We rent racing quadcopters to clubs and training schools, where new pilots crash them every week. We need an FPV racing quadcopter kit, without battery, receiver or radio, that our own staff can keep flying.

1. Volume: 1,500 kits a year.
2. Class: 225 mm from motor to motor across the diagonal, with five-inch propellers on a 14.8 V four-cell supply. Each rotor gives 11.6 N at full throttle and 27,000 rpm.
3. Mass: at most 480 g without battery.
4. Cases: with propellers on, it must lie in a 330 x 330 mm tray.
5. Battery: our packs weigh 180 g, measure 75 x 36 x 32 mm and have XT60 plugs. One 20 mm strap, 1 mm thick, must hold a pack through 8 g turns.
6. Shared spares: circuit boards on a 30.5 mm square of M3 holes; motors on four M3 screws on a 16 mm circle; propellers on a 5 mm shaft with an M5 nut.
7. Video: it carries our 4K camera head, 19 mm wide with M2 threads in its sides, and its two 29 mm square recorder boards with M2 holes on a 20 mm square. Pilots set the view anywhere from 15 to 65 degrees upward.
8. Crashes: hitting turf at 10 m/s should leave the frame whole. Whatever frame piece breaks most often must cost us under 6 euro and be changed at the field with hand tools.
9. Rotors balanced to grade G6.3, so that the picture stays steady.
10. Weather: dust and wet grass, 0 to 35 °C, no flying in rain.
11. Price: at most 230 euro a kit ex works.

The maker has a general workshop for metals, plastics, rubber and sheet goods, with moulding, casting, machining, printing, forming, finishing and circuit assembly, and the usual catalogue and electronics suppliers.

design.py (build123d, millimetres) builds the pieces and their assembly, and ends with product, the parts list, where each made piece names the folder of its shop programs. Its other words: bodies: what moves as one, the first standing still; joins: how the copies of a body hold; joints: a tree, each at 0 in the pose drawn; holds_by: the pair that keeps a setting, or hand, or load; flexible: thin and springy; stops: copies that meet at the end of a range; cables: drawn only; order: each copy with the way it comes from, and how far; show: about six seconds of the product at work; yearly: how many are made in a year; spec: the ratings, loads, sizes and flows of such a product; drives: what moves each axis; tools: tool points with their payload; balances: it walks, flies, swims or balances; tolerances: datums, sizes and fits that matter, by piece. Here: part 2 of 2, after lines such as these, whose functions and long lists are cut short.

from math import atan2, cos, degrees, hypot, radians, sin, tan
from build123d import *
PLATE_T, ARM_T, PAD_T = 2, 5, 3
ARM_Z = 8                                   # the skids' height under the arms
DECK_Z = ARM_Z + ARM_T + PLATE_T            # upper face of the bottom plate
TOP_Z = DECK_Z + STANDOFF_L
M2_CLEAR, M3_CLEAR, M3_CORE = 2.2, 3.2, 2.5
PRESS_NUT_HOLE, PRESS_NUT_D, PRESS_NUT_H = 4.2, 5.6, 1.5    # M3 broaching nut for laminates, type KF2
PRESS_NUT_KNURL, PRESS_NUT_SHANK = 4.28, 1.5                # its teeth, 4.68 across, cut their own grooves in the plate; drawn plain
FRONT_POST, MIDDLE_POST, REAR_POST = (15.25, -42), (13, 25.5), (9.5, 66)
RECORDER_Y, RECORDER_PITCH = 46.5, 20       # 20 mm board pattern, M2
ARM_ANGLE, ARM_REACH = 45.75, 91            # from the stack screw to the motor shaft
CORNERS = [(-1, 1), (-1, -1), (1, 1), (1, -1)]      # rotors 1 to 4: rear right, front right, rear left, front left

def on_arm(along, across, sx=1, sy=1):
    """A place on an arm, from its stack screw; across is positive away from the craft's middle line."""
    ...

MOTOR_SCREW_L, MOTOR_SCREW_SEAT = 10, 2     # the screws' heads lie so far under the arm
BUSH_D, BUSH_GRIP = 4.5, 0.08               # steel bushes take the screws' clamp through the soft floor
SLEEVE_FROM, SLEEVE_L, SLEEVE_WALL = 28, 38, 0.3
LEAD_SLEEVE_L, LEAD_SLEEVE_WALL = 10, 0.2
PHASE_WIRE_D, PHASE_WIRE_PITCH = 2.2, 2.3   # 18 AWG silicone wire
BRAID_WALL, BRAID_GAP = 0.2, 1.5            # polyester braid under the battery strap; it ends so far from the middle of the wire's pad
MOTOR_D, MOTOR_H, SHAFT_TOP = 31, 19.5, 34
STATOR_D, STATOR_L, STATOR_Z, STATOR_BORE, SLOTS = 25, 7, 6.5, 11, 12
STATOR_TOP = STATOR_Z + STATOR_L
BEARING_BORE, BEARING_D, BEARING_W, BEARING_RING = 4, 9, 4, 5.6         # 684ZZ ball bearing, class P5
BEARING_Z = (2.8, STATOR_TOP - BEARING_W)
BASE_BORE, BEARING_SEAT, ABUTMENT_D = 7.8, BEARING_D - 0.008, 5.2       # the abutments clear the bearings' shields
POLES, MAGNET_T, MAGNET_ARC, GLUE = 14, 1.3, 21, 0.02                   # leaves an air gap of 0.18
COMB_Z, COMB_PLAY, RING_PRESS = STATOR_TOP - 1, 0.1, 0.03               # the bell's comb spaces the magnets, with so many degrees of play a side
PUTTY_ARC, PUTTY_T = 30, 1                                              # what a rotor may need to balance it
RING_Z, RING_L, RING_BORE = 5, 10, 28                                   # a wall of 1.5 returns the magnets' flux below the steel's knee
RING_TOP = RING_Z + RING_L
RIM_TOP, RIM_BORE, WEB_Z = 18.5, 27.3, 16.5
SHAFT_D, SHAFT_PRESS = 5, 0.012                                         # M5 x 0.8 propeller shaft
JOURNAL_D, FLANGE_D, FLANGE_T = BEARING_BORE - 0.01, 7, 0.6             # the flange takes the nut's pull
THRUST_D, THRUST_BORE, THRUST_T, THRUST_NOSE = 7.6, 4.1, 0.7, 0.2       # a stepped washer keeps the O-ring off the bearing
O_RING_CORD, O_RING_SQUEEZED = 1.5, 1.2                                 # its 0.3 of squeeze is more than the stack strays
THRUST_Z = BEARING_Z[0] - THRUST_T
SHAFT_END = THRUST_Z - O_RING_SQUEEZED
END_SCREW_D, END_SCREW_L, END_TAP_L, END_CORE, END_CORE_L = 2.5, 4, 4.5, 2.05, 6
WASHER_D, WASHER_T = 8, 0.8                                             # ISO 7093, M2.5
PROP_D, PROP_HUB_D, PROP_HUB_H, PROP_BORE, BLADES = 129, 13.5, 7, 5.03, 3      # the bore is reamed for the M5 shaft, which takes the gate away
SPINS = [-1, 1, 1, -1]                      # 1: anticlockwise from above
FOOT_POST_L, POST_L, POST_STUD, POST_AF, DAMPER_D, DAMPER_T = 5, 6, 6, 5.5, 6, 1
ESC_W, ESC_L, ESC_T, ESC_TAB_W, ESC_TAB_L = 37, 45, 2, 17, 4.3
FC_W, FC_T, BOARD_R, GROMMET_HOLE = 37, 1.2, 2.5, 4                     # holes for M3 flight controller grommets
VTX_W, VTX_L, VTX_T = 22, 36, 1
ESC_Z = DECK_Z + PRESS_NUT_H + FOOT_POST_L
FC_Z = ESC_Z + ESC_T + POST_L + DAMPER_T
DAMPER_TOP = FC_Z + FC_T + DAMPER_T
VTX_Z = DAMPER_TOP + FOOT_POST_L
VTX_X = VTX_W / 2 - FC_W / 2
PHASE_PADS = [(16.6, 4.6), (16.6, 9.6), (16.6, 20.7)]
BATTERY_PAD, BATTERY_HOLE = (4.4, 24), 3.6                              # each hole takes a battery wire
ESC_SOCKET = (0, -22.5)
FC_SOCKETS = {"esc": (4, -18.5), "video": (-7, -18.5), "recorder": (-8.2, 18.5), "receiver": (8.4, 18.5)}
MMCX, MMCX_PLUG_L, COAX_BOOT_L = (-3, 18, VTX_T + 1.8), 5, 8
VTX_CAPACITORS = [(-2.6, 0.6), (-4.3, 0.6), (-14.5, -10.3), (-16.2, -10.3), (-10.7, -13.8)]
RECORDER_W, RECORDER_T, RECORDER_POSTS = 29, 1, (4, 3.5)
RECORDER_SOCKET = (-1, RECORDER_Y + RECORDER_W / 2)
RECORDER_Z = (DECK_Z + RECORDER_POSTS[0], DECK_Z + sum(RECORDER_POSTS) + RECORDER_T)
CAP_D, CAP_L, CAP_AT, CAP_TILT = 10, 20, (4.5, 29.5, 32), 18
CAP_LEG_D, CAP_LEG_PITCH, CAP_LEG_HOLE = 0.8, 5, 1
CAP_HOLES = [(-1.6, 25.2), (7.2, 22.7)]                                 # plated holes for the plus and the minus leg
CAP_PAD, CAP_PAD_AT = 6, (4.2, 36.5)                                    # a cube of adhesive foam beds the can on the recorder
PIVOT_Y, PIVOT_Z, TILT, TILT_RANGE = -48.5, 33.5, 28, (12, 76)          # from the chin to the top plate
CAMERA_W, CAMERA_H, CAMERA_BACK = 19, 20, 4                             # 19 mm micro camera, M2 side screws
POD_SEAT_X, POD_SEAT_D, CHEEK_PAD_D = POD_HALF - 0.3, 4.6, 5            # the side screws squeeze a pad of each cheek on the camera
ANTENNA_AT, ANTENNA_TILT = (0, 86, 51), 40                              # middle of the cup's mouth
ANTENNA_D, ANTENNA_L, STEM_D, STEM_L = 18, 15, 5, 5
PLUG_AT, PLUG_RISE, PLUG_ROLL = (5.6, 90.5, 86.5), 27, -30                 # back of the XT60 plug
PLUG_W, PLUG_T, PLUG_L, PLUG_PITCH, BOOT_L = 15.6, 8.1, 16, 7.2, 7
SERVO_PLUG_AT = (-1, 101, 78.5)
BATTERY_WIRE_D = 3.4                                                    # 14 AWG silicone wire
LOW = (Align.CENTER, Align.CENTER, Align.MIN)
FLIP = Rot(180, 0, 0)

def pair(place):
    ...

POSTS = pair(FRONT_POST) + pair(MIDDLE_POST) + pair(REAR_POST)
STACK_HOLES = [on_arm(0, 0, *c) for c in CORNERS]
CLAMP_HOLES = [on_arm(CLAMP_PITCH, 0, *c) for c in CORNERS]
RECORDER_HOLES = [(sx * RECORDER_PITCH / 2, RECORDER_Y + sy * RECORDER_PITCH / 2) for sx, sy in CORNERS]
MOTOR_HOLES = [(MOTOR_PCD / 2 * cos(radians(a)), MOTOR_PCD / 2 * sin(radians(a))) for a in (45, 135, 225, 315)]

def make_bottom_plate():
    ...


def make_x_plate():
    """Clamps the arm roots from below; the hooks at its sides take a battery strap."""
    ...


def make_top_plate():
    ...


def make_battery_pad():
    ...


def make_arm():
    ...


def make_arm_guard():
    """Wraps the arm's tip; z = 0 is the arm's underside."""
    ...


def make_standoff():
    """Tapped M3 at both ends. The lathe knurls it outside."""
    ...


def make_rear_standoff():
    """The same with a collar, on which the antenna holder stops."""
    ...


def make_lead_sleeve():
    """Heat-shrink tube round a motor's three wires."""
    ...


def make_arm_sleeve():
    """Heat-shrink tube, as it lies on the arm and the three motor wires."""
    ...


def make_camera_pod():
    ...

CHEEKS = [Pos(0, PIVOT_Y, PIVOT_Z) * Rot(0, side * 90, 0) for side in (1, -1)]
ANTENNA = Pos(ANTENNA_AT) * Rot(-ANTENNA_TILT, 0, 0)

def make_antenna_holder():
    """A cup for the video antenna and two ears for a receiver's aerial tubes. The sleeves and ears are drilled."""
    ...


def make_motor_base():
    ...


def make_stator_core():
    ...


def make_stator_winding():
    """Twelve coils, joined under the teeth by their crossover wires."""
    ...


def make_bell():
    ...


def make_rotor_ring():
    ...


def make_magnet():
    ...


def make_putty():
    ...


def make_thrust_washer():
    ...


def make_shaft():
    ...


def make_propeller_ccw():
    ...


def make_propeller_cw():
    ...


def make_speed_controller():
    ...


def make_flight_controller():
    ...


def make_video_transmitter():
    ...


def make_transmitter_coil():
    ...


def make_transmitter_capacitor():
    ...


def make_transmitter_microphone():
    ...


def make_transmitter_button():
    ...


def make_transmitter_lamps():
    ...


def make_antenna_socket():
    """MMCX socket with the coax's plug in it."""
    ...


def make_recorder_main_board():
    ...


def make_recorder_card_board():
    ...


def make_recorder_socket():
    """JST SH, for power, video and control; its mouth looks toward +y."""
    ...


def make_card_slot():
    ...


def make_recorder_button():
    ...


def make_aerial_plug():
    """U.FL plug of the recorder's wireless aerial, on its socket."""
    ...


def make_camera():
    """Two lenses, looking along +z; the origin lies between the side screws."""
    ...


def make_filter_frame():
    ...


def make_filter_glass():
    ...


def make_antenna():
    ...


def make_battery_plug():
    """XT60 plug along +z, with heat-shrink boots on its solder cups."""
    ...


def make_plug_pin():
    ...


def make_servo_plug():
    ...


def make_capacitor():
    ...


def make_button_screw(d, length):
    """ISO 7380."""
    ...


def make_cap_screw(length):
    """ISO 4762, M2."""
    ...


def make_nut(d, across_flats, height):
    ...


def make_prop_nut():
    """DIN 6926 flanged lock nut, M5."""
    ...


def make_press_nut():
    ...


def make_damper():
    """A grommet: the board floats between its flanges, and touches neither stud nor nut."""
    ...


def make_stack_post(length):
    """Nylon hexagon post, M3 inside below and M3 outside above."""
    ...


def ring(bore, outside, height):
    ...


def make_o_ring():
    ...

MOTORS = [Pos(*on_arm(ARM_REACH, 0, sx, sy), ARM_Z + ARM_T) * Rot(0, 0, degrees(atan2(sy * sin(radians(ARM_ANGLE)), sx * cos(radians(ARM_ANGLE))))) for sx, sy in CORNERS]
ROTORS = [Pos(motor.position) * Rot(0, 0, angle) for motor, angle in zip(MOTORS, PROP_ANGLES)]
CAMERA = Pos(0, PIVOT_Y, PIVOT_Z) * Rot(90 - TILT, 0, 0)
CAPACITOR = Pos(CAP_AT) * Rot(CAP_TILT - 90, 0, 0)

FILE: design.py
PLUG = Pos(PLUG_AT) * Rot(PLUG_RISE - 90, 0, 0) * Rot(0, 0, PLUG_ROLL)
SERVO_PLUG = Pos(SERVO_PLUG_AT) * Rot(PLUG_RISE - 90, 0, 0)
AERIAL_PLUG = Pos(-9, RECORDER_Y - 4, RECORDER_Z[1] + RECORDER_T)


def make_capacitor_leg(pole):
    """From the capacitor's seal down through its hole in the speed controller; pole 0 is plus."""
    seal = CAPACITOR * Pos((pole - 0.5) * CAP_LEG_PITCH, 0, 0)
    tip, knee = (Vector(*CAP_HOLES[pole], z) for z in (ESC_Z - 0.8, ESC_Z + ESC_T + 1))
    with BuildPart() as leg:
        with BuildLine() as way:
            Line(tip, knee)
            Spline(knee, seal.position, tangents=((0, 0, 1), Plane(seal).z_dir))
        with BuildSketch(Plane.XY.offset(tip.Z)):
            with Locations((tip.X, tip.Y)):
                Circle(CAP_LEG_D / 2)
        sweep(path=way.line)
    return leg.part


def make_capacitor_pad():
    """As the can squeezes it."""
    with BuildPart() as pad:
        with Locations((*CAP_PAD_AT, RECORDER_Z[1] + RECORDER_T)):
            Box(CAP_PAD, CAP_PAD, CAP_PAD, align=LOW)
        with Locations(CAPACITOR):
            Cylinder(CAP_D / 2, CAP_L, align=LOW, mode=Mode.SUBTRACT)
    return pad.part


def up(z):
    return Pos(0, 0, z)


if __name__ == "__main__":
    arm, guard, sleeve, standoff = make_arm(), make_arm_guard(), make_arm_sleeve(), make_standoff()
    base, core, winding, bell, rotor_ring, magnet, shaft = make_motor_base(), make_stator_core(), make_stator_winding(), make_bell(), make_rotor_ring(), make_magnet(), make_shaft()
    inner_ring, outer_ring = ring(BEARING_BORE, BEARING_RING, BEARING_W), ring(BEARING_RING + 0.4, BEARING_D, BEARING_W)
    bush, lead_sleeve, rear_standoff = ring(M3_CLEAR, BUSH_D, MOTOR_SCREW_SEAT), make_lead_sleeve(), make_rear_standoff()
    putty, thrust_washer, chip_capacitor = make_putty(), make_thrust_washer(), make_transmitter_capacitor()
    o_ring, washer, end_screw = make_o_ring(), ring(2.7, WASHER_D, WASHER_T), make_button_screw(END_SCREW_D, END_SCREW_L)
    prop_cw, prop_ccw, prop_nut, press_nut = make_propeller_cw(), make_propeller_ccw(), make_prop_nut(), make_press_nut()
    m3x8, m3x10, m3x14 = make_button_screw(3, 8), make_button_screw(3, MOTOR_SCREW_L), make_button_screw(3, 14)
    m3x12, m2x5, m2x14 = make_button_screw(3, 12), make_cap_screw(5), make_cap_screw(14)
    foot_post, post, damper, stack_nut = make_stack_post(FOOT_POST_L), make_stack_post(POST_L), make_damper(), make_nut(3, POST_AF, 2.4)
    lower_spacer, upper_spacer, m2_nut = ring(M2_CLEAR, 4, RECORDER_POSTS[0]), ring(M2_CLEAR, 4, RECORDER_POSTS[1]), make_nut(2, 4, 1.6)
    pin, button = make_plug_pin(), make_recorder_button()
    assembly = Compound(children=[
        up(DECK_Z - PLATE_T) * make_bottom_plate(),  # Bottom plate-1
        up(ARM_Z - PLATE_T) * make_x_plate(),  # X plate-1
        up(TOP_Z) * make_top_plate(),  # Top plate-1
        up(TOP_Z + PLATE_T) * make_battery_pad(),  # Battery pad-1
        *[m * (FLIP if sx == sy else up(-ARM_T)) * arm for m, (sx, sy) in zip(MOTORS, CORNERS)],  # Arm
        *[m * up(-ARM_T) * guard for m in MOTORS],  # Arm guard
        *[m * Pos(SLEEVE_FROM - ARM_REACH, 0, -ARM_T) * sleeve for m in MOTORS],  # Arm sleeve
        *[m * Pos(SLEEVE_FROM + SLEEVE_L - ARM_REACH, 0, 0) * lead_sleeve for m in MOTORS],  # Lead sleeve
        *[m * Pos(x, y, -ARM_T - MOTOR_SCREW_SEAT) * bush for m in MOTORS for x, y in MOTOR_HOLES],  # Guard bush
        *[Pos(x, y, DECK_Z) * press_nut for x, y in STACK_HOLES + CLAMP_HOLES],  # Press nut
        *[Pos(x, y, ARM_Z - PLATE_T) * FLIP * m3x14 for x, y in STACK_HOLES],  # Stack screw, nylon patch
        *[Pos(x, y, ARM_Z - PLATE_T) * FLIP * m3x12 for x, y in CLAMP_HOLES],  # Arm screw, thread lock
        *[Pos(x, y, DECK_Z) * standoff for x, y in POSTS[:4]],  # Standoff
        *[Pos(x, y, DECK_Z) * rear_standoff for x, y in pair(REAR_POST)],  # Rear standoff
        *[Pos(x, y, DECK_Z - PLATE_T) * FLIP * m3x8 for x, y in POSTS],  # Standoff screw, thread lock
        *[Pos(x, y, TOP_Z + PLATE_T) * m3x8 for x, y in POSTS],  # Standoff screw, thread lock
        *[m * base for m in MOTORS],  # Motor base
        *[m * up(STATOR_Z) * core for m in MOTORS],  # Motor stator
        *[m * up(STATOR_Z) * winding for m in MOTORS],  # Motor winding
        *[m * up(z) * outer_ring for m in MOTORS for z in BEARING_Z],  # Bearing outer ring
        *[m * up(z) * inner_ring for m in MOTORS for z in BEARING_Z],  # Bearing inner ring
        *[m * Pos(x, y, -ARM_T - MOTOR_SCREW_SEAT) * FLIP * m3x10 for m in MOTORS for x, y in MOTOR_HOLES],  # Motor screw, nylon patch
        *[r * bell for r in ROTORS],  # Motor bell
        *[r * up(RING_Z) * rotor_ring for r in ROTORS],  # Rotor ring
        *[r * up(STATOR_Z) * Rot(0, 0, 360 / POLES * k) * magnet for r in ROTORS for k in range(POLES)],  # Magnet
        *[r * shaft for r in ROTORS],  # Motor shaft
        *[r * up(STATOR_Z - PUTTY_T) * putty for r in ROTORS],  # Balancing putty
        *[r * up(THRUST_Z) * thrust_washer for r in ROTORS],  # Thrust washer
        *[r * up(SHAFT_END + O_RING_SQUEEZED / 2) * o_ring for r in ROTORS],  # Preload ring
        *[r * up(SHAFT_END - WASHER_T) * washer for r in ROTORS],  # Shaft washer
        *[r * up(SHAFT_END - WASHER_T) * FLIP * end_screw for r in ROTORS],  # Shaft screw, thread lock
        *[r * up(MOTOR_H) * prop_cw for r, spin in zip(ROTORS, SPINS) if spin < 0],  # Propeller CW
        *[r * up(MOTOR_H) * prop_ccw for r, spin in zip(ROTORS, SPINS) if spin > 0],  # Propeller CCW
        *[r * up(MOTOR_H + PROP_HUB_H) * prop_nut for r, spin in zip(ROTORS, SPINS) if spin < 0],  # Black lock nut
        *[r * up(MOTOR_H + PROP_HUB_H) * prop_nut for r, spin in zip(ROTORS, SPINS) if spin > 0],  # Bright lock nut
        *[Pos(x, y, DECK_Z + PRESS_NUT_H) * foot_post for x, y in STACK_HOLES],  # Stack foot
        up(ESC_Z) * make_speed_controller(),  # Speed controller-1
        *[Pos(x, y, ESC_Z + ESC_T) * post for x, y in STACK_HOLES],  # Stack post
        *[Pos(x, y, FC_Z - DAMPER_T) * damper for x, y in STACK_HOLES],  # Damper
        up(FC_Z) * make_flight_controller(),  # Flight controller-1
        *[Pos(x, y, DAMPER_TOP) * foot_post for x, y in STACK_HOLES[:2]],  # Stack foot
        *[Pos(x, y, VTX_Z + VTX_T if x < 0 else DAMPER_TOP) * stack_nut for x, y in STACK_HOLES],  # Stack nut
        up(VTX_Z) * make_video_transmitter(),  # Video transmitter-1
        Pos(-2.7, -5.5, VTX_Z + VTX_T) * make_transmitter_coil(),  # Transmitter coil-1
        *[Pos(x, y, VTX_Z + VTX_T) * chip_capacitor for x, y in VTX_CAPACITORS],  # Transmitter capacitor
        Pos(-16, 2.5, VTX_Z + VTX_T) * make_transmitter_microphone(),  # Transmitter microphone-1
        Pos(-8.5, 15.8, VTX_Z + VTX_T) * make_transmitter_button(),  # Transmitter button-1
        Pos(VTX_X, 7.5, VTX_Z + VTX_T) * make_transmitter_lamps(),  # Transmitter lamps-1
        up(VTX_Z) * Pos(MMCX) * make_antenna_socket(),  # Antenna socket-1
        *[Pos(x, y, DECK_Z - PLATE_T) * FLIP * m2x14 for x, y in RECORDER_HOLES],  # Recorder screw
        *[Pos(x, y, DECK_Z) * lower_spacer for x, y in RECORDER_HOLES],  # Lower spacer
        Pos(0, RECORDER_Y, RECORDER_Z[0]) * make_recorder_main_board(),  # Recorder main board-1
        *[Pos(x, y, RECORDER_Z[0] + RECORDER_T) * upper_spacer for x, y in RECORDER_HOLES],  # Upper spacer
        Pos(0, RECORDER_Y, RECORDER_Z[1]) * make_recorder_card_board(),  # Recorder card board-1
        Pos(8.5, RECORDER_Y, RECORDER_Z[1] + RECORDER_T) * make_card_slot(),  # Card slot-1
        Pos(*RECORDER_SOCKET, RECORDER_Z[1] + RECORDER_T) * make_recorder_socket(),  # Recorder socket-1
        *[Pos(-12.6, RECORDER_Y + y, RECORDER_Z[1] + RECORDER_T) * button for y in (-2, 4)],  # Recorder button
        AERIAL_PLUG * make_aerial_plug(),  # Aerial plug-1
        *[Pos(x, y, RECORDER_Z[1] + RECORDER_T) * m2_nut for x, y in RECORDER_HOLES],  # Recorder nut, thread lock
        Pos() * make_camera_pod(),  # Camera pod-1
        CAMERA * make_camera(),  # Camera-1
        CAMERA * make_filter_frame(),  # Filter frame-1
        CAMERA * make_filter_glass(),  # Filter glass-1
        *[cheek * up(POD_SEAT_X) * m2x5 for cheek in CHEEKS],  # Camera screw, nylon patch
        Pos() * make_antenna_holder(),  # Antenna holder-1
        ANTENNA * make_antenna(),  # Antenna-1
        CAPACITOR * make_capacitor(),  # Capacitor-1
        Pos() * make_capacitor_leg(0),  # Capacitor plus leg-1
        Pos() * make_capacitor_leg(1),  # Capacitor minus leg-1
        Pos() * make_capacitor_pad(),  # Capacitor pad-1
        PLUG * make_battery_plug(),  # Battery plug-1
        *[PLUG * Pos(x, y, PLUG_L / 2) * pin for x, y in pair((PLUG_PITCH / 2, 0))],  # Plug pin
        SERVO_PLUG * make_servo_plug(),  # Receiver plug-1
    ])


# ================================================================ wiring
def lead(d, finish, points, start=None, end=None):
    """A cable through points on the frame, or (body, point); start and end are its directions there."""
    bodies = [p[0] if isinstance(p[0], str) else "frame" for p in points]
    at = [Vector(p[1] if isinstance(p[0], str) else p) for p in points]
    steps = [(b - a).normalized() for a, b in zip(at, at[1:])]
    ways = [Vector(start or steps[0]), *[a + b for a, b in zip(steps, steps[1:])], Vector(end or steps[-1])]
    return {"d": d, "finish": finish, "through": [[body, list(p), list(way.normalized())] for body, p, way in zip(bodies, at, ways)]}


def spot(place, x, y, z):
    return tuple((place * Pos(x, y, z)).position)


def phase_wire(corner, k):
    (sx, sy), across, r = corner, (1 - k) * PHASE_WIRE_PITCH, PHASE_WIRE_D / 2
    flat, pad, mouth = ARM_Z + ARM_T + r + LEAD_SLEEVE_WALL, PHASE_PADS[k], SLEEVE_FROM + SLEEVE_L
    way = [(ARM_REACH - 9.5, across, flat + 2.2), (mouth + LEAD_SLEEVE_L, across, flat + 0.2), (mouth + 5, across, flat), (mouth - 4, across, flat), (SLEEVE_FROM + 8, across, flat),
           (SLEEVE_FROM, across, flat + 0.45), (21, across * 1.25, flat + 3.6), [(8, 7.4, 24.8), (10, 3.2, 25.2), (13.5, -3.8, 24.2)][k]]
    points = [(*on_arm(a, b, sx, sy), z) for a, b, z in way] + [(sx * pad[0], sy * pad[1], ESC_Z + ESC_T + r)]
    return lead(PHASE_WIRE_D, "black rubber", points, end=[(-sx, -sy * 0.8, -0.15), (-sx, -sy * 0.9, -0.15), (-sx, -sy * 0.7, -0.2)][k])


def strap_braid(corner, k):
    """Guards a motor wire where the battery strap rubs on it; silicone glue holds its ends."""
    (_, start, way), (_, pad, end) = phase_wire(corner, k)["through"][-2:]
    return lead(PHASE_WIRE_D + 2 * BRAID_WALL, "black plastic", [tuple(start), tuple(Vector(*pad) - Vector(*end) * BRAID_GAP)], tuple(way), tuple(end))


def harness(colours, points, across, start=None, end=None):
    """Signal wires of 0.8 side by side; across gives the row's direction at each point."""
    return [lead(0.8, colour + " plastic", [tuple(Vector(p) + Vector(a) * (k - (len(colours) - 1) / 2)) for p, a in zip(points, across)], start, end) for k, colour in enumerate(colours)]


def twisted(colours, points, start, end, pitch=18):
    """Signal wires of 0.8, laid round each other."""
    way = Spline(*points, tangents=(start, end))
    steps = round(4 * way.length / pitch)
    frames = [Plane(way @ (k / steps), z_dir=way % (k / steps), x_dir=(way % (k / steps)).cross(Vector(1, 0, 0))).location for k in range(steps + 1)]
    return [lead(0.8, colour + " plastic", [spot(frame * Rot(0, 0, 90 * k + 360 * n / len(colours)), 0.5, 0, 0) for k, frame in enumerate(frames)], start, end)
            for n, colour in enumerate(colours)]


def solder(x, y, d, length):
    """The bead on a wire's bare end, lying along y on its pad."""
    return lead(d, "tin", [(x, y + end * length / 2, ESC_Z + ESC_T + d / 2 - 0.1) for end in (-1, 1)])


X, Y, Z = (1, 0, 0), (0, 1, 0), (0, 0, 1)
SOCKET_Z, RED = 1.5, "#e8452c plastic"
ESC_TOP, FC_TOP = ESC_Z + ESC_T, FC_Z + FC_T
PLUG_WAY = spot(Rot(PLUG_RISE - 90, 0, 0), 0, 0, 1)
# Rails
#   battery 14.8 V (4S): XT60 plug -> 14 AWG pair -> speed controller, with the 1000 uF capacitor beside the pads and two shunts in the minus line.
#     Hover takes 12 A, a punch 160 A for 2 s; by the shunts the flight controller holds the mean to the plug's 60 A, and the bridges trip at 200 A
#   battery 14.8 V, 1 A: speed controller -> harness, with four throttle lines and the current signal -> flight controller
#   10 V 2 A, flight controller's converter: video transmitter and recorder
#   5 V 2 A, flight controller's converter: receiver, overlay chip, and 3.3 V for processor and sensors
# Motors 1 to 4: each a three-phase bridge of the speed controller (50 A), by three 18 AWG wires, commutated by comparators on a star point; no brakes, encoders or fans
# Camera: recorder, by two flat cables. Antenna: transmitter, by coax. Stop: the radio disarms, and the plug is pulled
# The craft has no fuse or switch. Pack, straps and receiver are fitted by the pilot. The rotors' wash cools the boards
CABLES = [
    *[phase_wire(corner, k) for corner in CORNERS for k in range(3)],
    *[strap_braid(corner, k) for corner in CORNERS for k in (0, 1)],       # the strap doesn't reach the third wire
    *[solder(sx * x, sy * y, 2.6, 2) for sx, sy in CORNERS for x, y in PHASE_PADS],
    *[solder(x, y, 3.9, 3) for x, y in pair(BATTERY_PAD)],
    lead(BATTERY_WIRE_D, RED, [(-BATTERY_PAD[0], BATTERY_PAD[1], ESC_TOP + 1.7), (-5.5, 36, 28.6), (-5.5, 49, 33), (-2.2, 60.5, 42), (-1.8, 66.5, 54), (1, 75.5, 72),
                                        spot(PLUG, -PLUG_PITCH / 2, 0, -BOOT_L)], (0, 1, 0.2), PLUG_WAY),
    lead(BATTERY_WIRE_D, "black rubber", [(*BATTERY_PAD, ESC_TOP + 1.7), (10.2, 34, 28.4), (10.8, 47, 31.5), (3.1, 61, 40), (3, 67, 54), (6.4, 76.5, 75),
                                          spot(PLUG, PLUG_PITCH / 2, 0, -BOOT_L)], (0.7, 1, 0.15), PLUG_WAY),
    lead(2.8, "black plastic", [(MMCX[0], MMCX[1] + MMCX_PLUG_L + y, VTX_Z + MMCX[2]) for y in (0, COAX_BOOT_L)]),
    lead(1.8, "black rubber", [*[(MMCX[0], MMCX[1] + MMCX_PLUG_L + y, VTX_Z + MMCX[2]) for y in (0, COAX_BOOT_L)], (-2.6, 39, 39.4), (-1.8, 48, 35.5), (-0.5, 59, 29.8), (0, 66.5, 29.2), spot(ANTENNA, 0, 0, -ANTENNA_L - STEM_L)],
         Y, spot(Rot(-ANTENNA_TILT, 0, 0), 0, 0, 1)),
    # The camera's two flat cables, as three wires each
    *[lead(0.8, "black plastic", [("camera", spot(CAMERA, x, 5, -CAMERA_BACK)), (x, -37, 31), (x, -32, 22), (x, -24, DECK_Z + 1.4), (x, -19, DECK_Z + 1), (x, 20, DECK_Z + 1), (x, 25, DECK_Z + 1.2), (x, 33.5, RECORDER_Z[0] - 0.7)], end=Y)
      for x in (-2.8, -2, -1.2, 1.2, 2, 2.8)],
    *harness(["black"] * 6 + ["red"], [(*ESC_SOCKET, ESC_TOP + SOCKET_Z), (1.5, -26.5, 28.5), (3, -23.5, 32.6), (*FC_SOCKETS["esc"], FC_TOP + SOCKET_Z)], [X] * 4, (0, -1, 0), Y),
    *harness(["red", "black", "yellow", "green"], [(*FC_SOCKETS["video"], FC_TOP + SOCKET_Z), (-7, -21.8, 36.3), (-7, -18.8, 39.4), (-7, -16, VTX_Z + VTX_T + 0.4)], [X] * 4, (0, -1, 0), (0, 1, -0.15)),
    *harness(["green", "yellow", "black", "red"], [(*FC_SOCKETS["recorder"], FC_TOP + SOCKET_Z), (-8.2, 26, 34.2), (-8.6, 40, 36.5), (-7.8, 52, 37), (-5, 60, 33.4), (-3.4, 64.2, 28.6),
                                                   (*RECORDER_SOCKET, RECORDER_Z[1] + RECORDER_T + SOCKET_Z)], [X] * 7, Y, (0, -1, 0)),
    *twisted(["black", "red", "yellow"], [(*FC_SOCKETS["receiver"], FC_TOP + SOCKET_Z), (8.4, 26, 37.5), (10, 38, 41.6), (7.5, 51, 43.4), (1.4, 60, 44), (0.6, 66.5, 52), (1.4, 79, 67.5),
                                          spot(SERVO_PLUG, 0, 0, 0)], Y, PLUG_WAY),
    lead(1.1, "black plastic", [spot(AERIAL_PLUG, 0, 3.5, 1.2), (-9.3, 52, 27.8), (-8.8, 58, 32)], Y),
]


# ================================================================ product
def copies(name, *numbers):
    return [f"{name}-{n}" for n in numbers]


def some(name, count, first=1):
    return copies(name, *range(first, first + count))


def of_motor(name, n, each=1):
    return some(name, each, (n - 1) * each + 1)


def thread(male, d, pitch, start, end):
    return {"male": male, "d": d, "pitch": pitch, "from": start, "to": end}


def post_threads(length):
    return [thread(False, 3, 0.5, [0, 0, 0], [0, 0, length - 1]), thread(True, 3, 0.5, [0, 0, length], [0, 0, length + POST_STUD])]


def put(names, way=None, travel=40):
    return {"put": names, "from": list(way), "travel": travel} if way else {"put": names}


def motor_steps(n):
    """The rotor is spun on a balancing machine; the putty's place and amount bring it within G6.3, 0.05 g mm."""
    outer, inner = of_motor("Bearing outer ring", n, 2), of_motor("Bearing inner ring", n, 2)
    return [{"group": f"rotor {n}", "steps": [put([f"Motor bell-{n}"]), put([f"Motor shaft-{n}"], DOWN), put([f"Rotor ring-{n}"], DOWN), put(of_motor("Magnet", n, POLES), DOWN),
                                              put([f"Balancing putty-{n}"], DOWN)]},
            {"group": f"motor {n}", "steps": [put([f"Motor base-{n}"]), put([outer[0], inner[0]], DOWN), put([outer[1], inner[1]], Z), put([f"Motor stator-{n}", f"Motor winding-{n}"], Z),
                                              put([f"@rotor {n}"], Z), *[put([f"{name}-{n}"], DOWN) for name in END_STACK]]}]


def arm_steps(n):
    """The motor goes on first, so that the sleeves shrink over its wires."""
    inward = [-v for v in OUTWARD[n - 1]]
    return [{"group": f"guard {n}", "steps": [put([f"Arm guard-{n}"]), put(of_motor("Guard bush", n, 4), Z)]},
            {"group": f"arm {n}", "steps": [put([f"Arm-{n}"]), put([f"@guard {n}"], DOWN), put([f"@motor {n}"], Z), put(of_motor("Motor screw, nylon patch", n, 4), DOWN),
                                            put([f"Lead sleeve-{n}"], inward, 100), put([f"Arm sleeve-{n}"], inward, 90)]}]


DOWN, NUMBERS = (0, 0, -1), (1, 2, 3, 4)
END_STACK = ("Thrust washer", "Preload ring", "Shaft washer", "Shaft screw, thread lock")
PROPS = ["Propeller CW-1", "Propeller CCW-1", "Propeller CCW-2", "Propeller CW-2"]
PROP_NUTS = ["Black lock nut-1", "Bright lock nut-1", "Bright lock nut-2", "Black lock nut-2"]
OUTWARD = [spot(Rot(m.orientation), 1, 0, 0) for m in MOTORS]
LOOK = spot(Rot(CAMERA.orientation), 0, 0, 1)
LAMINATE = {"material": "phenolic laminate", "finish": "#38383b plastic"}
SOFT = {"material": "TPU", "finish": "#222224 plastic"}                      # 95 Shore A
GOLD = "#e2b864 metal"
STATOR = "wound stator 2507, 12 slots, 2600 rpm/V, 40 A, sensorless"
TRANSMITTER = "video transmitter 5.8 GHz 800 mW, 7 to 24 V"
RECORDER = "4K recorder 29 x 29, 5 to 12 V"
ELECTROLYTIC = "electrolytic capacitor 1000 uF 35 V, 10 x 20"
LEGS = ["Capacitor plus leg-1", "Capacitor minus leg-1"]
TRANSMITTER_PARTS = ["Transmitter coil-1", "Transmitter lamps-1", "Transmitter microphone-1", "Transmitter button-1", "Antenna socket-1", *some("Transmitter capacitor", len(VTX_CAPACITORS))]
CARD_BOARD_PARTS = ["Card slot-1", "Recorder socket-1", "Aerial plug-1", *some("Recorder button", 2)]
NUT_THREAD = [thread(False, 5, 0.8, [0, 0, 0], [0, 0, 6.6])]

product = {
    "name": "FPV racing quadcopter, 225 mm",
    "yearly": 1500,
    "pieces": {
        "Bottom plate": {"folder": "bottom_plate", **LAMINATE},
        "X plate": {"folder": "x_plate", **LAMINATE},
        "Top plate": {"folder": "top_plate", **LAMINATE, "finish": "#505053 plastic"},
        "Arm": {"folder": "arm", **LAMINATE},
        "Battery pad": {"folder": "battery_pad", "material": "rubber EPDM", "finish": "black rubber"},
        "Arm guard": {"folder": "arm_guard", **SOFT, "finish": "#8a2bb0 plastic"},
        "Camera pod": {"folder": "camera_pod", **SOFT},
        "Antenna holder": {"folder": "antenna_holder", **SOFT},
        "Standoff": {"folder": "standoff", "material": "aluminium 6061-T6", "finish": "black anodised"},
        "Rear standoff": {"folder": "rear_standoff", "material": "aluminium 6061-T6", "finish": "black anodised"},
        "Motor base": {"folder": "motor_base", "material": "aluminium 7075-T6", "finish": GOLD},
        "Motor bell": {"folder": "motor_bell", "material": "aluminium 6061-T6", "finish": GOLD},
        "Rotor ring": {"folder": "rotor_ring", "material": "mild steel S235", "finish": GOLD},
        "Motor shaft": {"folder": "motor_shaft", "material": "stainless steel 420", "finish": "stainless steel"},
        "Thrust washer": {"folder": "thrust_washer", "material": "brass C360", "finish": "brass"},
        "Propeller CW": {"folder": "propeller_cw", "material": "PC", "finish": "clear"},
        "Propeller CCW": {"folder": "propeller_ccw", "material": "PC", "finish": "clear"},
        "Speed controller": {"folder": "speed_controller", "material": "FR4", "finish": "black plastic"},
        "Flight controller": {"folder": "flight_controller", "material": "FR4", "finish": "black plastic"},
        "Motor stator": {"bought": STATOR, "material": "electrical steel M270-35A", "finish": "dark grey paint", "grams": 12.5},
        "Motor winding": {"bought": STATOR, "material": "copper", "finish": "copper", "grams": 8},
        "Magnet": {"bought": "arc magnet N52H, 5 x 7 x 1.3", "material": "neodymium", "finish": "nickel", "grams": 0.33},
        "Balancing putty": {"bought": "two-part epoxy balancing compound", "material": "epoxy", "finish": "#2f62c8 plastic", "grams": 0.02},
        "Bearing outer ring": {"bought": "BEARING 684"},
        "Bearing inner ring": {"bought": "BEARING 684"},
        "Preload ring": {"bought": f"ORING {BEARING_BORE}x{O_RING_CORD}"},
        "Shaft washer": {"bought": "ISO 7093 large washer M2.5, 2.7 x 8 x 0.8", "material": "steel", "finish": "zinc steel", "grams": 0.28},
        "Shaft screw, thread lock": {"bought": "ISO7380 M2.5x4"},
        "Black lock nut": {"bought": "DIN 6926 flanged nylon-insert lock nut M5", "material": "steel", "finish": "blackened steel", "grams": 2.2, "threads": NUT_THREAD},
        "Bright lock nut": {"bought": "DIN 6926 flanged nylon-insert lock nut M5, nickel plated", "material": "steel", "finish": "nickel", "grams": 2.2, "threads": NUT_THREAD},
        "Motor screw, nylon patch": {"bought": "ISO7380 M3x10", "finish": "blackened steel"},
        "Stack screw, nylon patch": {"bought": "ISO7380 M3x14", "finish": "blackened steel"},
        "Arm screw, thread lock": {"bought": "ISO7380 M3x12", "finish": "blackened steel"},
        "Standoff screw, thread lock": {"bought": "ISO7380 M3x8", "finish": "blackened steel"},
        "Camera screw, nylon patch": {"bought": "ISO4762 M2x5", "finish": "blackened steel"},
        "Recorder screw": {"bought": "ISO4762 M2x14", "finish": "blackened steel"},
        "Recorder nut, thread lock": {"bought": "ISO4032 M2", "finish": "blackened steel"},
        "Press nut": {"bought": "broaching nut M3 for laminates, type KF2", "material": "steel", "finish": "zinc steel", "grams": 0.3,
                      "threads": [thread(False, 3, 0.5, [0, 0, -PRESS_NUT_SHANK], [0, 0, PRESS_NUT_H])]},
        "Guard bush": {"bought": "steel spacer 3.2 x 4.5 x 2", "material": "steel", "finish": "zinc steel", "grams": 0.12},

        "Stack foot": {"bought": "nylon hexagon post M3 x 5 + 6", "material": "PA6", "finish": "black plastic", "grams": 0.17, "threads": post_threads(FOOT_POST_L)},
        "Stack post": {"bought": "nylon hexagon post M3 x 6 + 6", "material": "PA6", "finish": "black plastic", "grams": 0.19, "threads": post_threads(POST_L)},
        "Stack nut": {"bought": "nylon nut M3", "material": "PA6", "finish": "black plastic", "grams": 0.05, "threads": [thread(False, 3, 0.5, [0, 0, 0], [0, 0, 2.4])]},
        "Damper": {"bought": "M3 flight controller grommet, silicone 40 Shore A", "material": "silicone", "finish": "black rubber", "grams": 0.06},
        "Lower spacer": {"bought": "nylon spacer 2.2 x 4 x 4", "material": "PA6", "finish": "black plastic", "grams": 0.04},
        "Upper spacer": {"bought": "nylon spacer 2.2 x 4 x 3.5", "material": "PA6", "finish": "black plastic", "grams": 0.04},
        "Arm sleeve": {"bought": "heat-shrink tube 16 mm, 2:1", "material": "rubber", "finish": "#3c393b rubber", "grams": 0.4, "flexible": True},
        "Lead sleeve": {"bought": "heat-shrink tube 6 mm, 2:1", "material": "rubber", "finish": "black plastic", "grams": 0.04, "flexible": True},
        "Video transmitter": {"bought": TRANSMITTER, "material": "FR4", "finish": "#1c1c1e plastic", "grams": 5.7},
        "Transmitter capacitor": {"bought": TRANSMITTER, "material": "ceramic", "finish": "#c99a7c plastic", "grams": 0.02},
        "Transmitter microphone": {"bought": TRANSMITTER, "material": "aluminium", "finish": "aluminium", "grams": 0.1},
        "Transmitter button": {"bought": TRANSMITTER, "material": "stainless steel", "finish": "stainless steel", "grams": 0.1},
        "Transmitter coil": {"bought": TRANSMITTER, "material": "ferrite", "finish": "grey plastic", "grams": 0.8},
        "Transmitter lamps": {"bought": TRANSMITTER, "material": "PC", "finish": "white plastic", "grams": 0.1},
        "Antenna socket": {"bought": TRANSMITTER, "material": "brass", "finish": "gold", "grams": 1.1},
        "Recorder main board": {"bought": RECORDER + ", main board", "material": "FR4", "finish": "#1c1c1e plastic", "grams": 5},
        "Recorder card board": {"bought": RECORDER + ", card board", "material": "FR4", "finish": "#1c1c1e plastic", "grams": 3.1},
        "Recorder socket": {"bought": RECORDER + ", card board", "material": "PA6", "finish": "white plastic", "grams": 0.1},
        "Card slot": {"bought": RECORDER + ", card board", "material": "stainless steel", "finish": "stainless steel", "grams": 0.4},
        "Recorder button": {"bought": RECORDER + ", card board", "material": "PA6", "finish": "white plastic", "grams": 0.1},
        "Aerial plug": {"bought": RECORDER + ", card board", "material": "brass", "finish": "gold", "grams": 0.1},
        "Camera": {"bought": "dual-lens 4K FPV camera head 19 x 20", "material": "ABS", "finish": "black plastic", "grams": 8,
                   "threads": [thread(False, 2, 0.4, [side * CAMERA_W / 2, 0, 0], [side * (CAMERA_W / 2 - 3.5), 0, 0]) for side in (1, -1)]},
        "Filter frame": {"bought": "ND8 push-on lens filter", "material": "ABS", "finish": "black plastic", "grams": 0.4},
        "Filter glass": {"bought": "ND8 push-on lens filter", "material": "glass", "finish": "#6f6678 glass", "grams": 0.4},
        "Antenna": {"bought": "5.8 GHz RHCP antenna with MMCX lead", "material": "PC", "finish": "#2a2a2c plastic", "grams": 7.5},
        "Capacitor": {"bought": ELECTROLYTIC, "material": "aluminium", "finish": "#1b1d24 plastic", "grams": 2.5},
        **{f"Capacitor {pole} leg": {"bought": ELECTROLYTIC, "material": "copper", "finish": "tin", "grams": 0.05} for pole in ("plus", "minus")},
        "Capacitor pad": {"bought": "foam pad 6 x 6 x 6, adhesive on both sides", "material": "foam", "finish": "black rubber", "grams": 0.03},
        "Battery plug": {"bought": "XT60 plug, 60 A", "material": "PA6", "finish": "#2c2c2e plastic", "grams": 1.8},
        "Plug pin": {"bought": "XT60 plug, 60 A", "material": "brass", "finish": "gold", "grams": 0.5},
        "Receiver plug": {"bought": "servo plug, 3 pins, 2.54 mm", "material": "PA6", "finish": "black plastic", "grams": 0.4},
    },
    "bodies": {
        "frame": [],
        **{f"rotor {n}": [*[f"{name}-{n}" for name in ("Motor bell", "Rotor ring", "Motor shaft", "Balancing putty", *END_STACK)],
                          *of_motor("Magnet", n, POLES), *of_motor("Bearing inner ring", n, 2), PROPS[n - 1], PROP_NUTS[n - 1]] for n in NUMBERS},
        "camera": ["Camera-1", "Filter frame-1", "Filter glass-1", *some("Camera screw, nylon patch", 2)],
    },
    "joins": [
        *[[nut, "Bottom plate-1", "press"] for nut in some("Press nut", 8)],
        ["Battery pad-1", "Top plate-1", "glue"],
        *[[f"Arm sleeve-{n}", f"Arm-{n}", "press"] for n in NUMBERS],      # shrunk on by heat
        *[[bush, f"Arm guard-{n}", "press"] for n in NUMBERS for bush in of_motor("Guard bush", n, 4)],
        *[[f"Motor stator-{n}", f"Motor base-{n}", "glue"] for n in NUMBERS],
        *[[outer, f"Motor base-{n}", "press"] for n in NUMBERS for outer in of_motor("Bearing outer ring", n, 2)],
        *[[f"{name}-{n}", f"Motor bell-{n}", "press"] for n in NUMBERS for name in ("Motor shaft", "Rotor ring")],
        *[[magnet, f"{name}-{n}", "glue"] for n in NUMBERS for magnet in of_motor("Magnet", n, POLES) for name in ("Rotor ring", "Motor bell")],
        *[[f"Balancing putty-{n}", f"Rotor ring-{n}", "glue"] for n in NUMBERS],
        *[[part, "Recorder card board-1", "solder"] for part in CARD_BOARD_PARTS],
        *[[leg, "Speed controller-1", "solder"] for leg in LEGS],
        *[["Capacitor pad-1", other, "glue"] for other in ("Capacitor-1", "Recorder card board-1")],
        ["Filter frame-1", "Camera-1", "press"],
        *[["Camera pod-1", standoff, "press"] for standoff in some("Standoff", 2)],
        *[["Antenna holder-1", standoff, "press"] for standoff in some("Rear standoff", 2)],
        ["Antenna-1", "Antenna holder-1", "snap"],
    ],
    "joints": [
        *[{"name": f"rotor {n}", "type": "hinge", "on": "frame", "moves": f"rotor {n}", "at": spot(m, 0, 0, STATOR_Z + STATOR_L / 2), "axis": [0, 0, spin]} for n, m, spin in zip(NUMBERS, MOTORS, SPINS)],
        {"name": "camera tilt", "type": "hinge", "on": "frame", "moves": "camera", "at": [0, PIVOT_Y, PIVOT_Z], "axis": [-1, 0, 0],
         "range": [limit - TILT for limit in TILT_RANGE], "holds_by": ["Camera-1", "Camera pod-1"]},
    ],
    "stops": [{"joint": "camera tilt", "at": limit - TILT, "between": ["Filter frame-1", other]} for limit, other in zip(TILT_RANGE, ("Camera pod-1", "Top plate-1"))],
    # 3.67 mN m an ampere. Full thrust, 11.6 N at 27,000 rpm, takes the 0.14 N m of 40 A for seconds; 25 A and 0.09 N m last
    "drives": [{"joint": f"rotor {n}", "by": [f"Motor stator-{n}", f"Rotor ring-{n}"], "rated": 0.09, "peak": 0.14, "speed": 27000 * 6, "brake": False} for n in NUMBERS],
    "tools": [{"on": "Battery pad-1", "at": [0, 0, TOP_Z + PLATE_T + PAD_T], "payload_kg": 0.18}],
    "balances": True,
    "cables": CABLES,
    "order": [
        *[step for n in NUMBERS for step in motor_steps(n)],
        *[step for n in NUMBERS for step in arm_steps(n)],
        {"group": "flight controller", "steps": [put(["Flight controller-1"]), put(some("Damper", 4), Z, 10)]},
        {"group": "pod", "steps": [put(["Camera pod-1"]), put(["Camera-1"], Y), put(["Camera screw, nylon patch-1"], X, 10), put(["Camera screw, nylon patch-2"], (-1, 0, 0), 10),
                                   put(["Filter frame-1", "Filter glass-1"], LOOK, 15)]},
        put(["Bottom plate-1"]), put(some("Press nut", 8), Z),
        put([*some("Standoff", 4), *some("Rear standoff", 2)], Z), put(some("Standoff screw, thread lock", 6), DOWN),
        *[put([f"@arm {n}"], DOWN, 50) for n in NUMBERS], put(["X plate-1"], DOWN), put(some("Arm screw, thread lock", 4), DOWN), put(some("Stack screw, nylon patch", 4), DOWN),
        # The camera's flat cables are laid along the bare deck, and plugged into the main board before it goes down on its screws
        put(["@pod"], Z), put(some("Recorder screw", 4), DOWN), put(some("Lower spacer", 4), Z), put(["Recorder main board-1"], Z), put(some("Upper spacer", 4), Z),
        put(["Recorder card board-1", *CARD_BOARD_PARTS], Z), put(some("Recorder nut, thread lock", 4), Z),
        put(some("Stack foot", 4), Z), put(["Speed controller-1"], Z), put(["Capacitor pad-1"], Z), put(["Capacitor-1", *LEGS], Z), put(some("Stack post", 4), Z),
        put(["@flight controller"], Z), put(copies("Stack foot", 5, 6), Z), put(copies("Stack nut", 3, 4), Z),
        put(["Video transmitter-1", *TRANSMITTER_PARTS], Z), put(copies("Stack nut", 1, 2), Z),
        put(["Antenna holder-1"], Z), put(["Antenna-1"], spot(Rot(ANTENNA.orientation), 0, 0, 1), 30),
        put(["Battery plug-1", *some("Plug pin", 2)], Z), put(["Receiver plug-1"], Y),
        put(["Top plate-1"], Z), put(some("Standoff screw, thread lock", 6, 7), Z), put(["Battery pad-1"], Z),
        put(PROPS, Z), put(PROP_NUTS, Z),
    ],
    "show": [{"move": {"camera tilt": 45 - TILT}, "seconds": 1},
             {"move": {f"rotor {n}": 360 for n in NUMBERS}, "seconds": 1.5},
             {"move": {**{f"rotor {n}": 3600 for n in NUMBERS}, "camera tilt": 0}, "seconds": 4, "steady": True}],
    # The fits that centre the air gap, and the lengths that set the O-ring's squeeze
    "tolerances": {
        "Motor base": {"features": [*[{"at": [BEARING_SEAT / 2, 0, z + BEARING_W / 2], "size": "JS6", "position": 0.01} for z in BEARING_Z],
                                    {"at": [STATOR_BORE / 2 - GLUE, 0, STATOR_Z + STATOR_L / 2], "size": "js6", "position": 0.02},
                                    *[{"at": [(BASE_BORE + BEARING_SEAT) / 4, 0, z], "place": 0.02} for z in (BEARING_Z[0] + BEARING_W, BEARING_Z[1])]]},
        "Motor shaft": {"features": [{"at": [JOURNAL_D / 2, 0, BEARING_Z[1]], "size": "js5"}, {"at": [(SHAFT_D + SHAFT_PRESS) / 2, 0, WEB_Z], "size": "js5"},
                                     {"at": [(JOURNAL_D + ABUTMENT_D) / 4, 0, STATOR_TOP], "place": 0.03}, {"at": [(END_SCREW_D + JOURNAL_D) / 4, 0, SHAFT_END], "place": 0.03}]},
        "Motor bell": {"features": [{"at": [SHAFT_D / 2, 0, WEB_Z], "size": "JS6"}, {"at": [(RING_BORE + RING_PRESS) / 2, 0, (STATOR_TOP + RING_TOP) / 2], "size": "js6", "position": 0.02}]},
        "Rotor ring": {"features": [{"at": [RING_BORE / 2, 0, RING_L / 2], "size": "JS6"}]},
        "Thrust washer": {"features": [{"at": [(THRUST_BORE + ABUTMENT_D) / 4, 0, THRUST_T], "place": 0.03}]}},
    # Loads: a rotor's full thrust (the four are alike), and the battery at 8 g
    "spec": {"grams": 412.0, "volts": 14.8, "rpm": 27000, "mates": [["Bottom plate-1", "holes 30.5"], ["Motor base-1", "PCD 16"], ["Motor shaft-1", "M5"]],
             "loads": [{"on": "Motor bell-1", "newtons": 11.6, "way": list(Z)}, {"on": "Battery pad-1", "newtons": 14, "way": list(DOWN)}]},
}
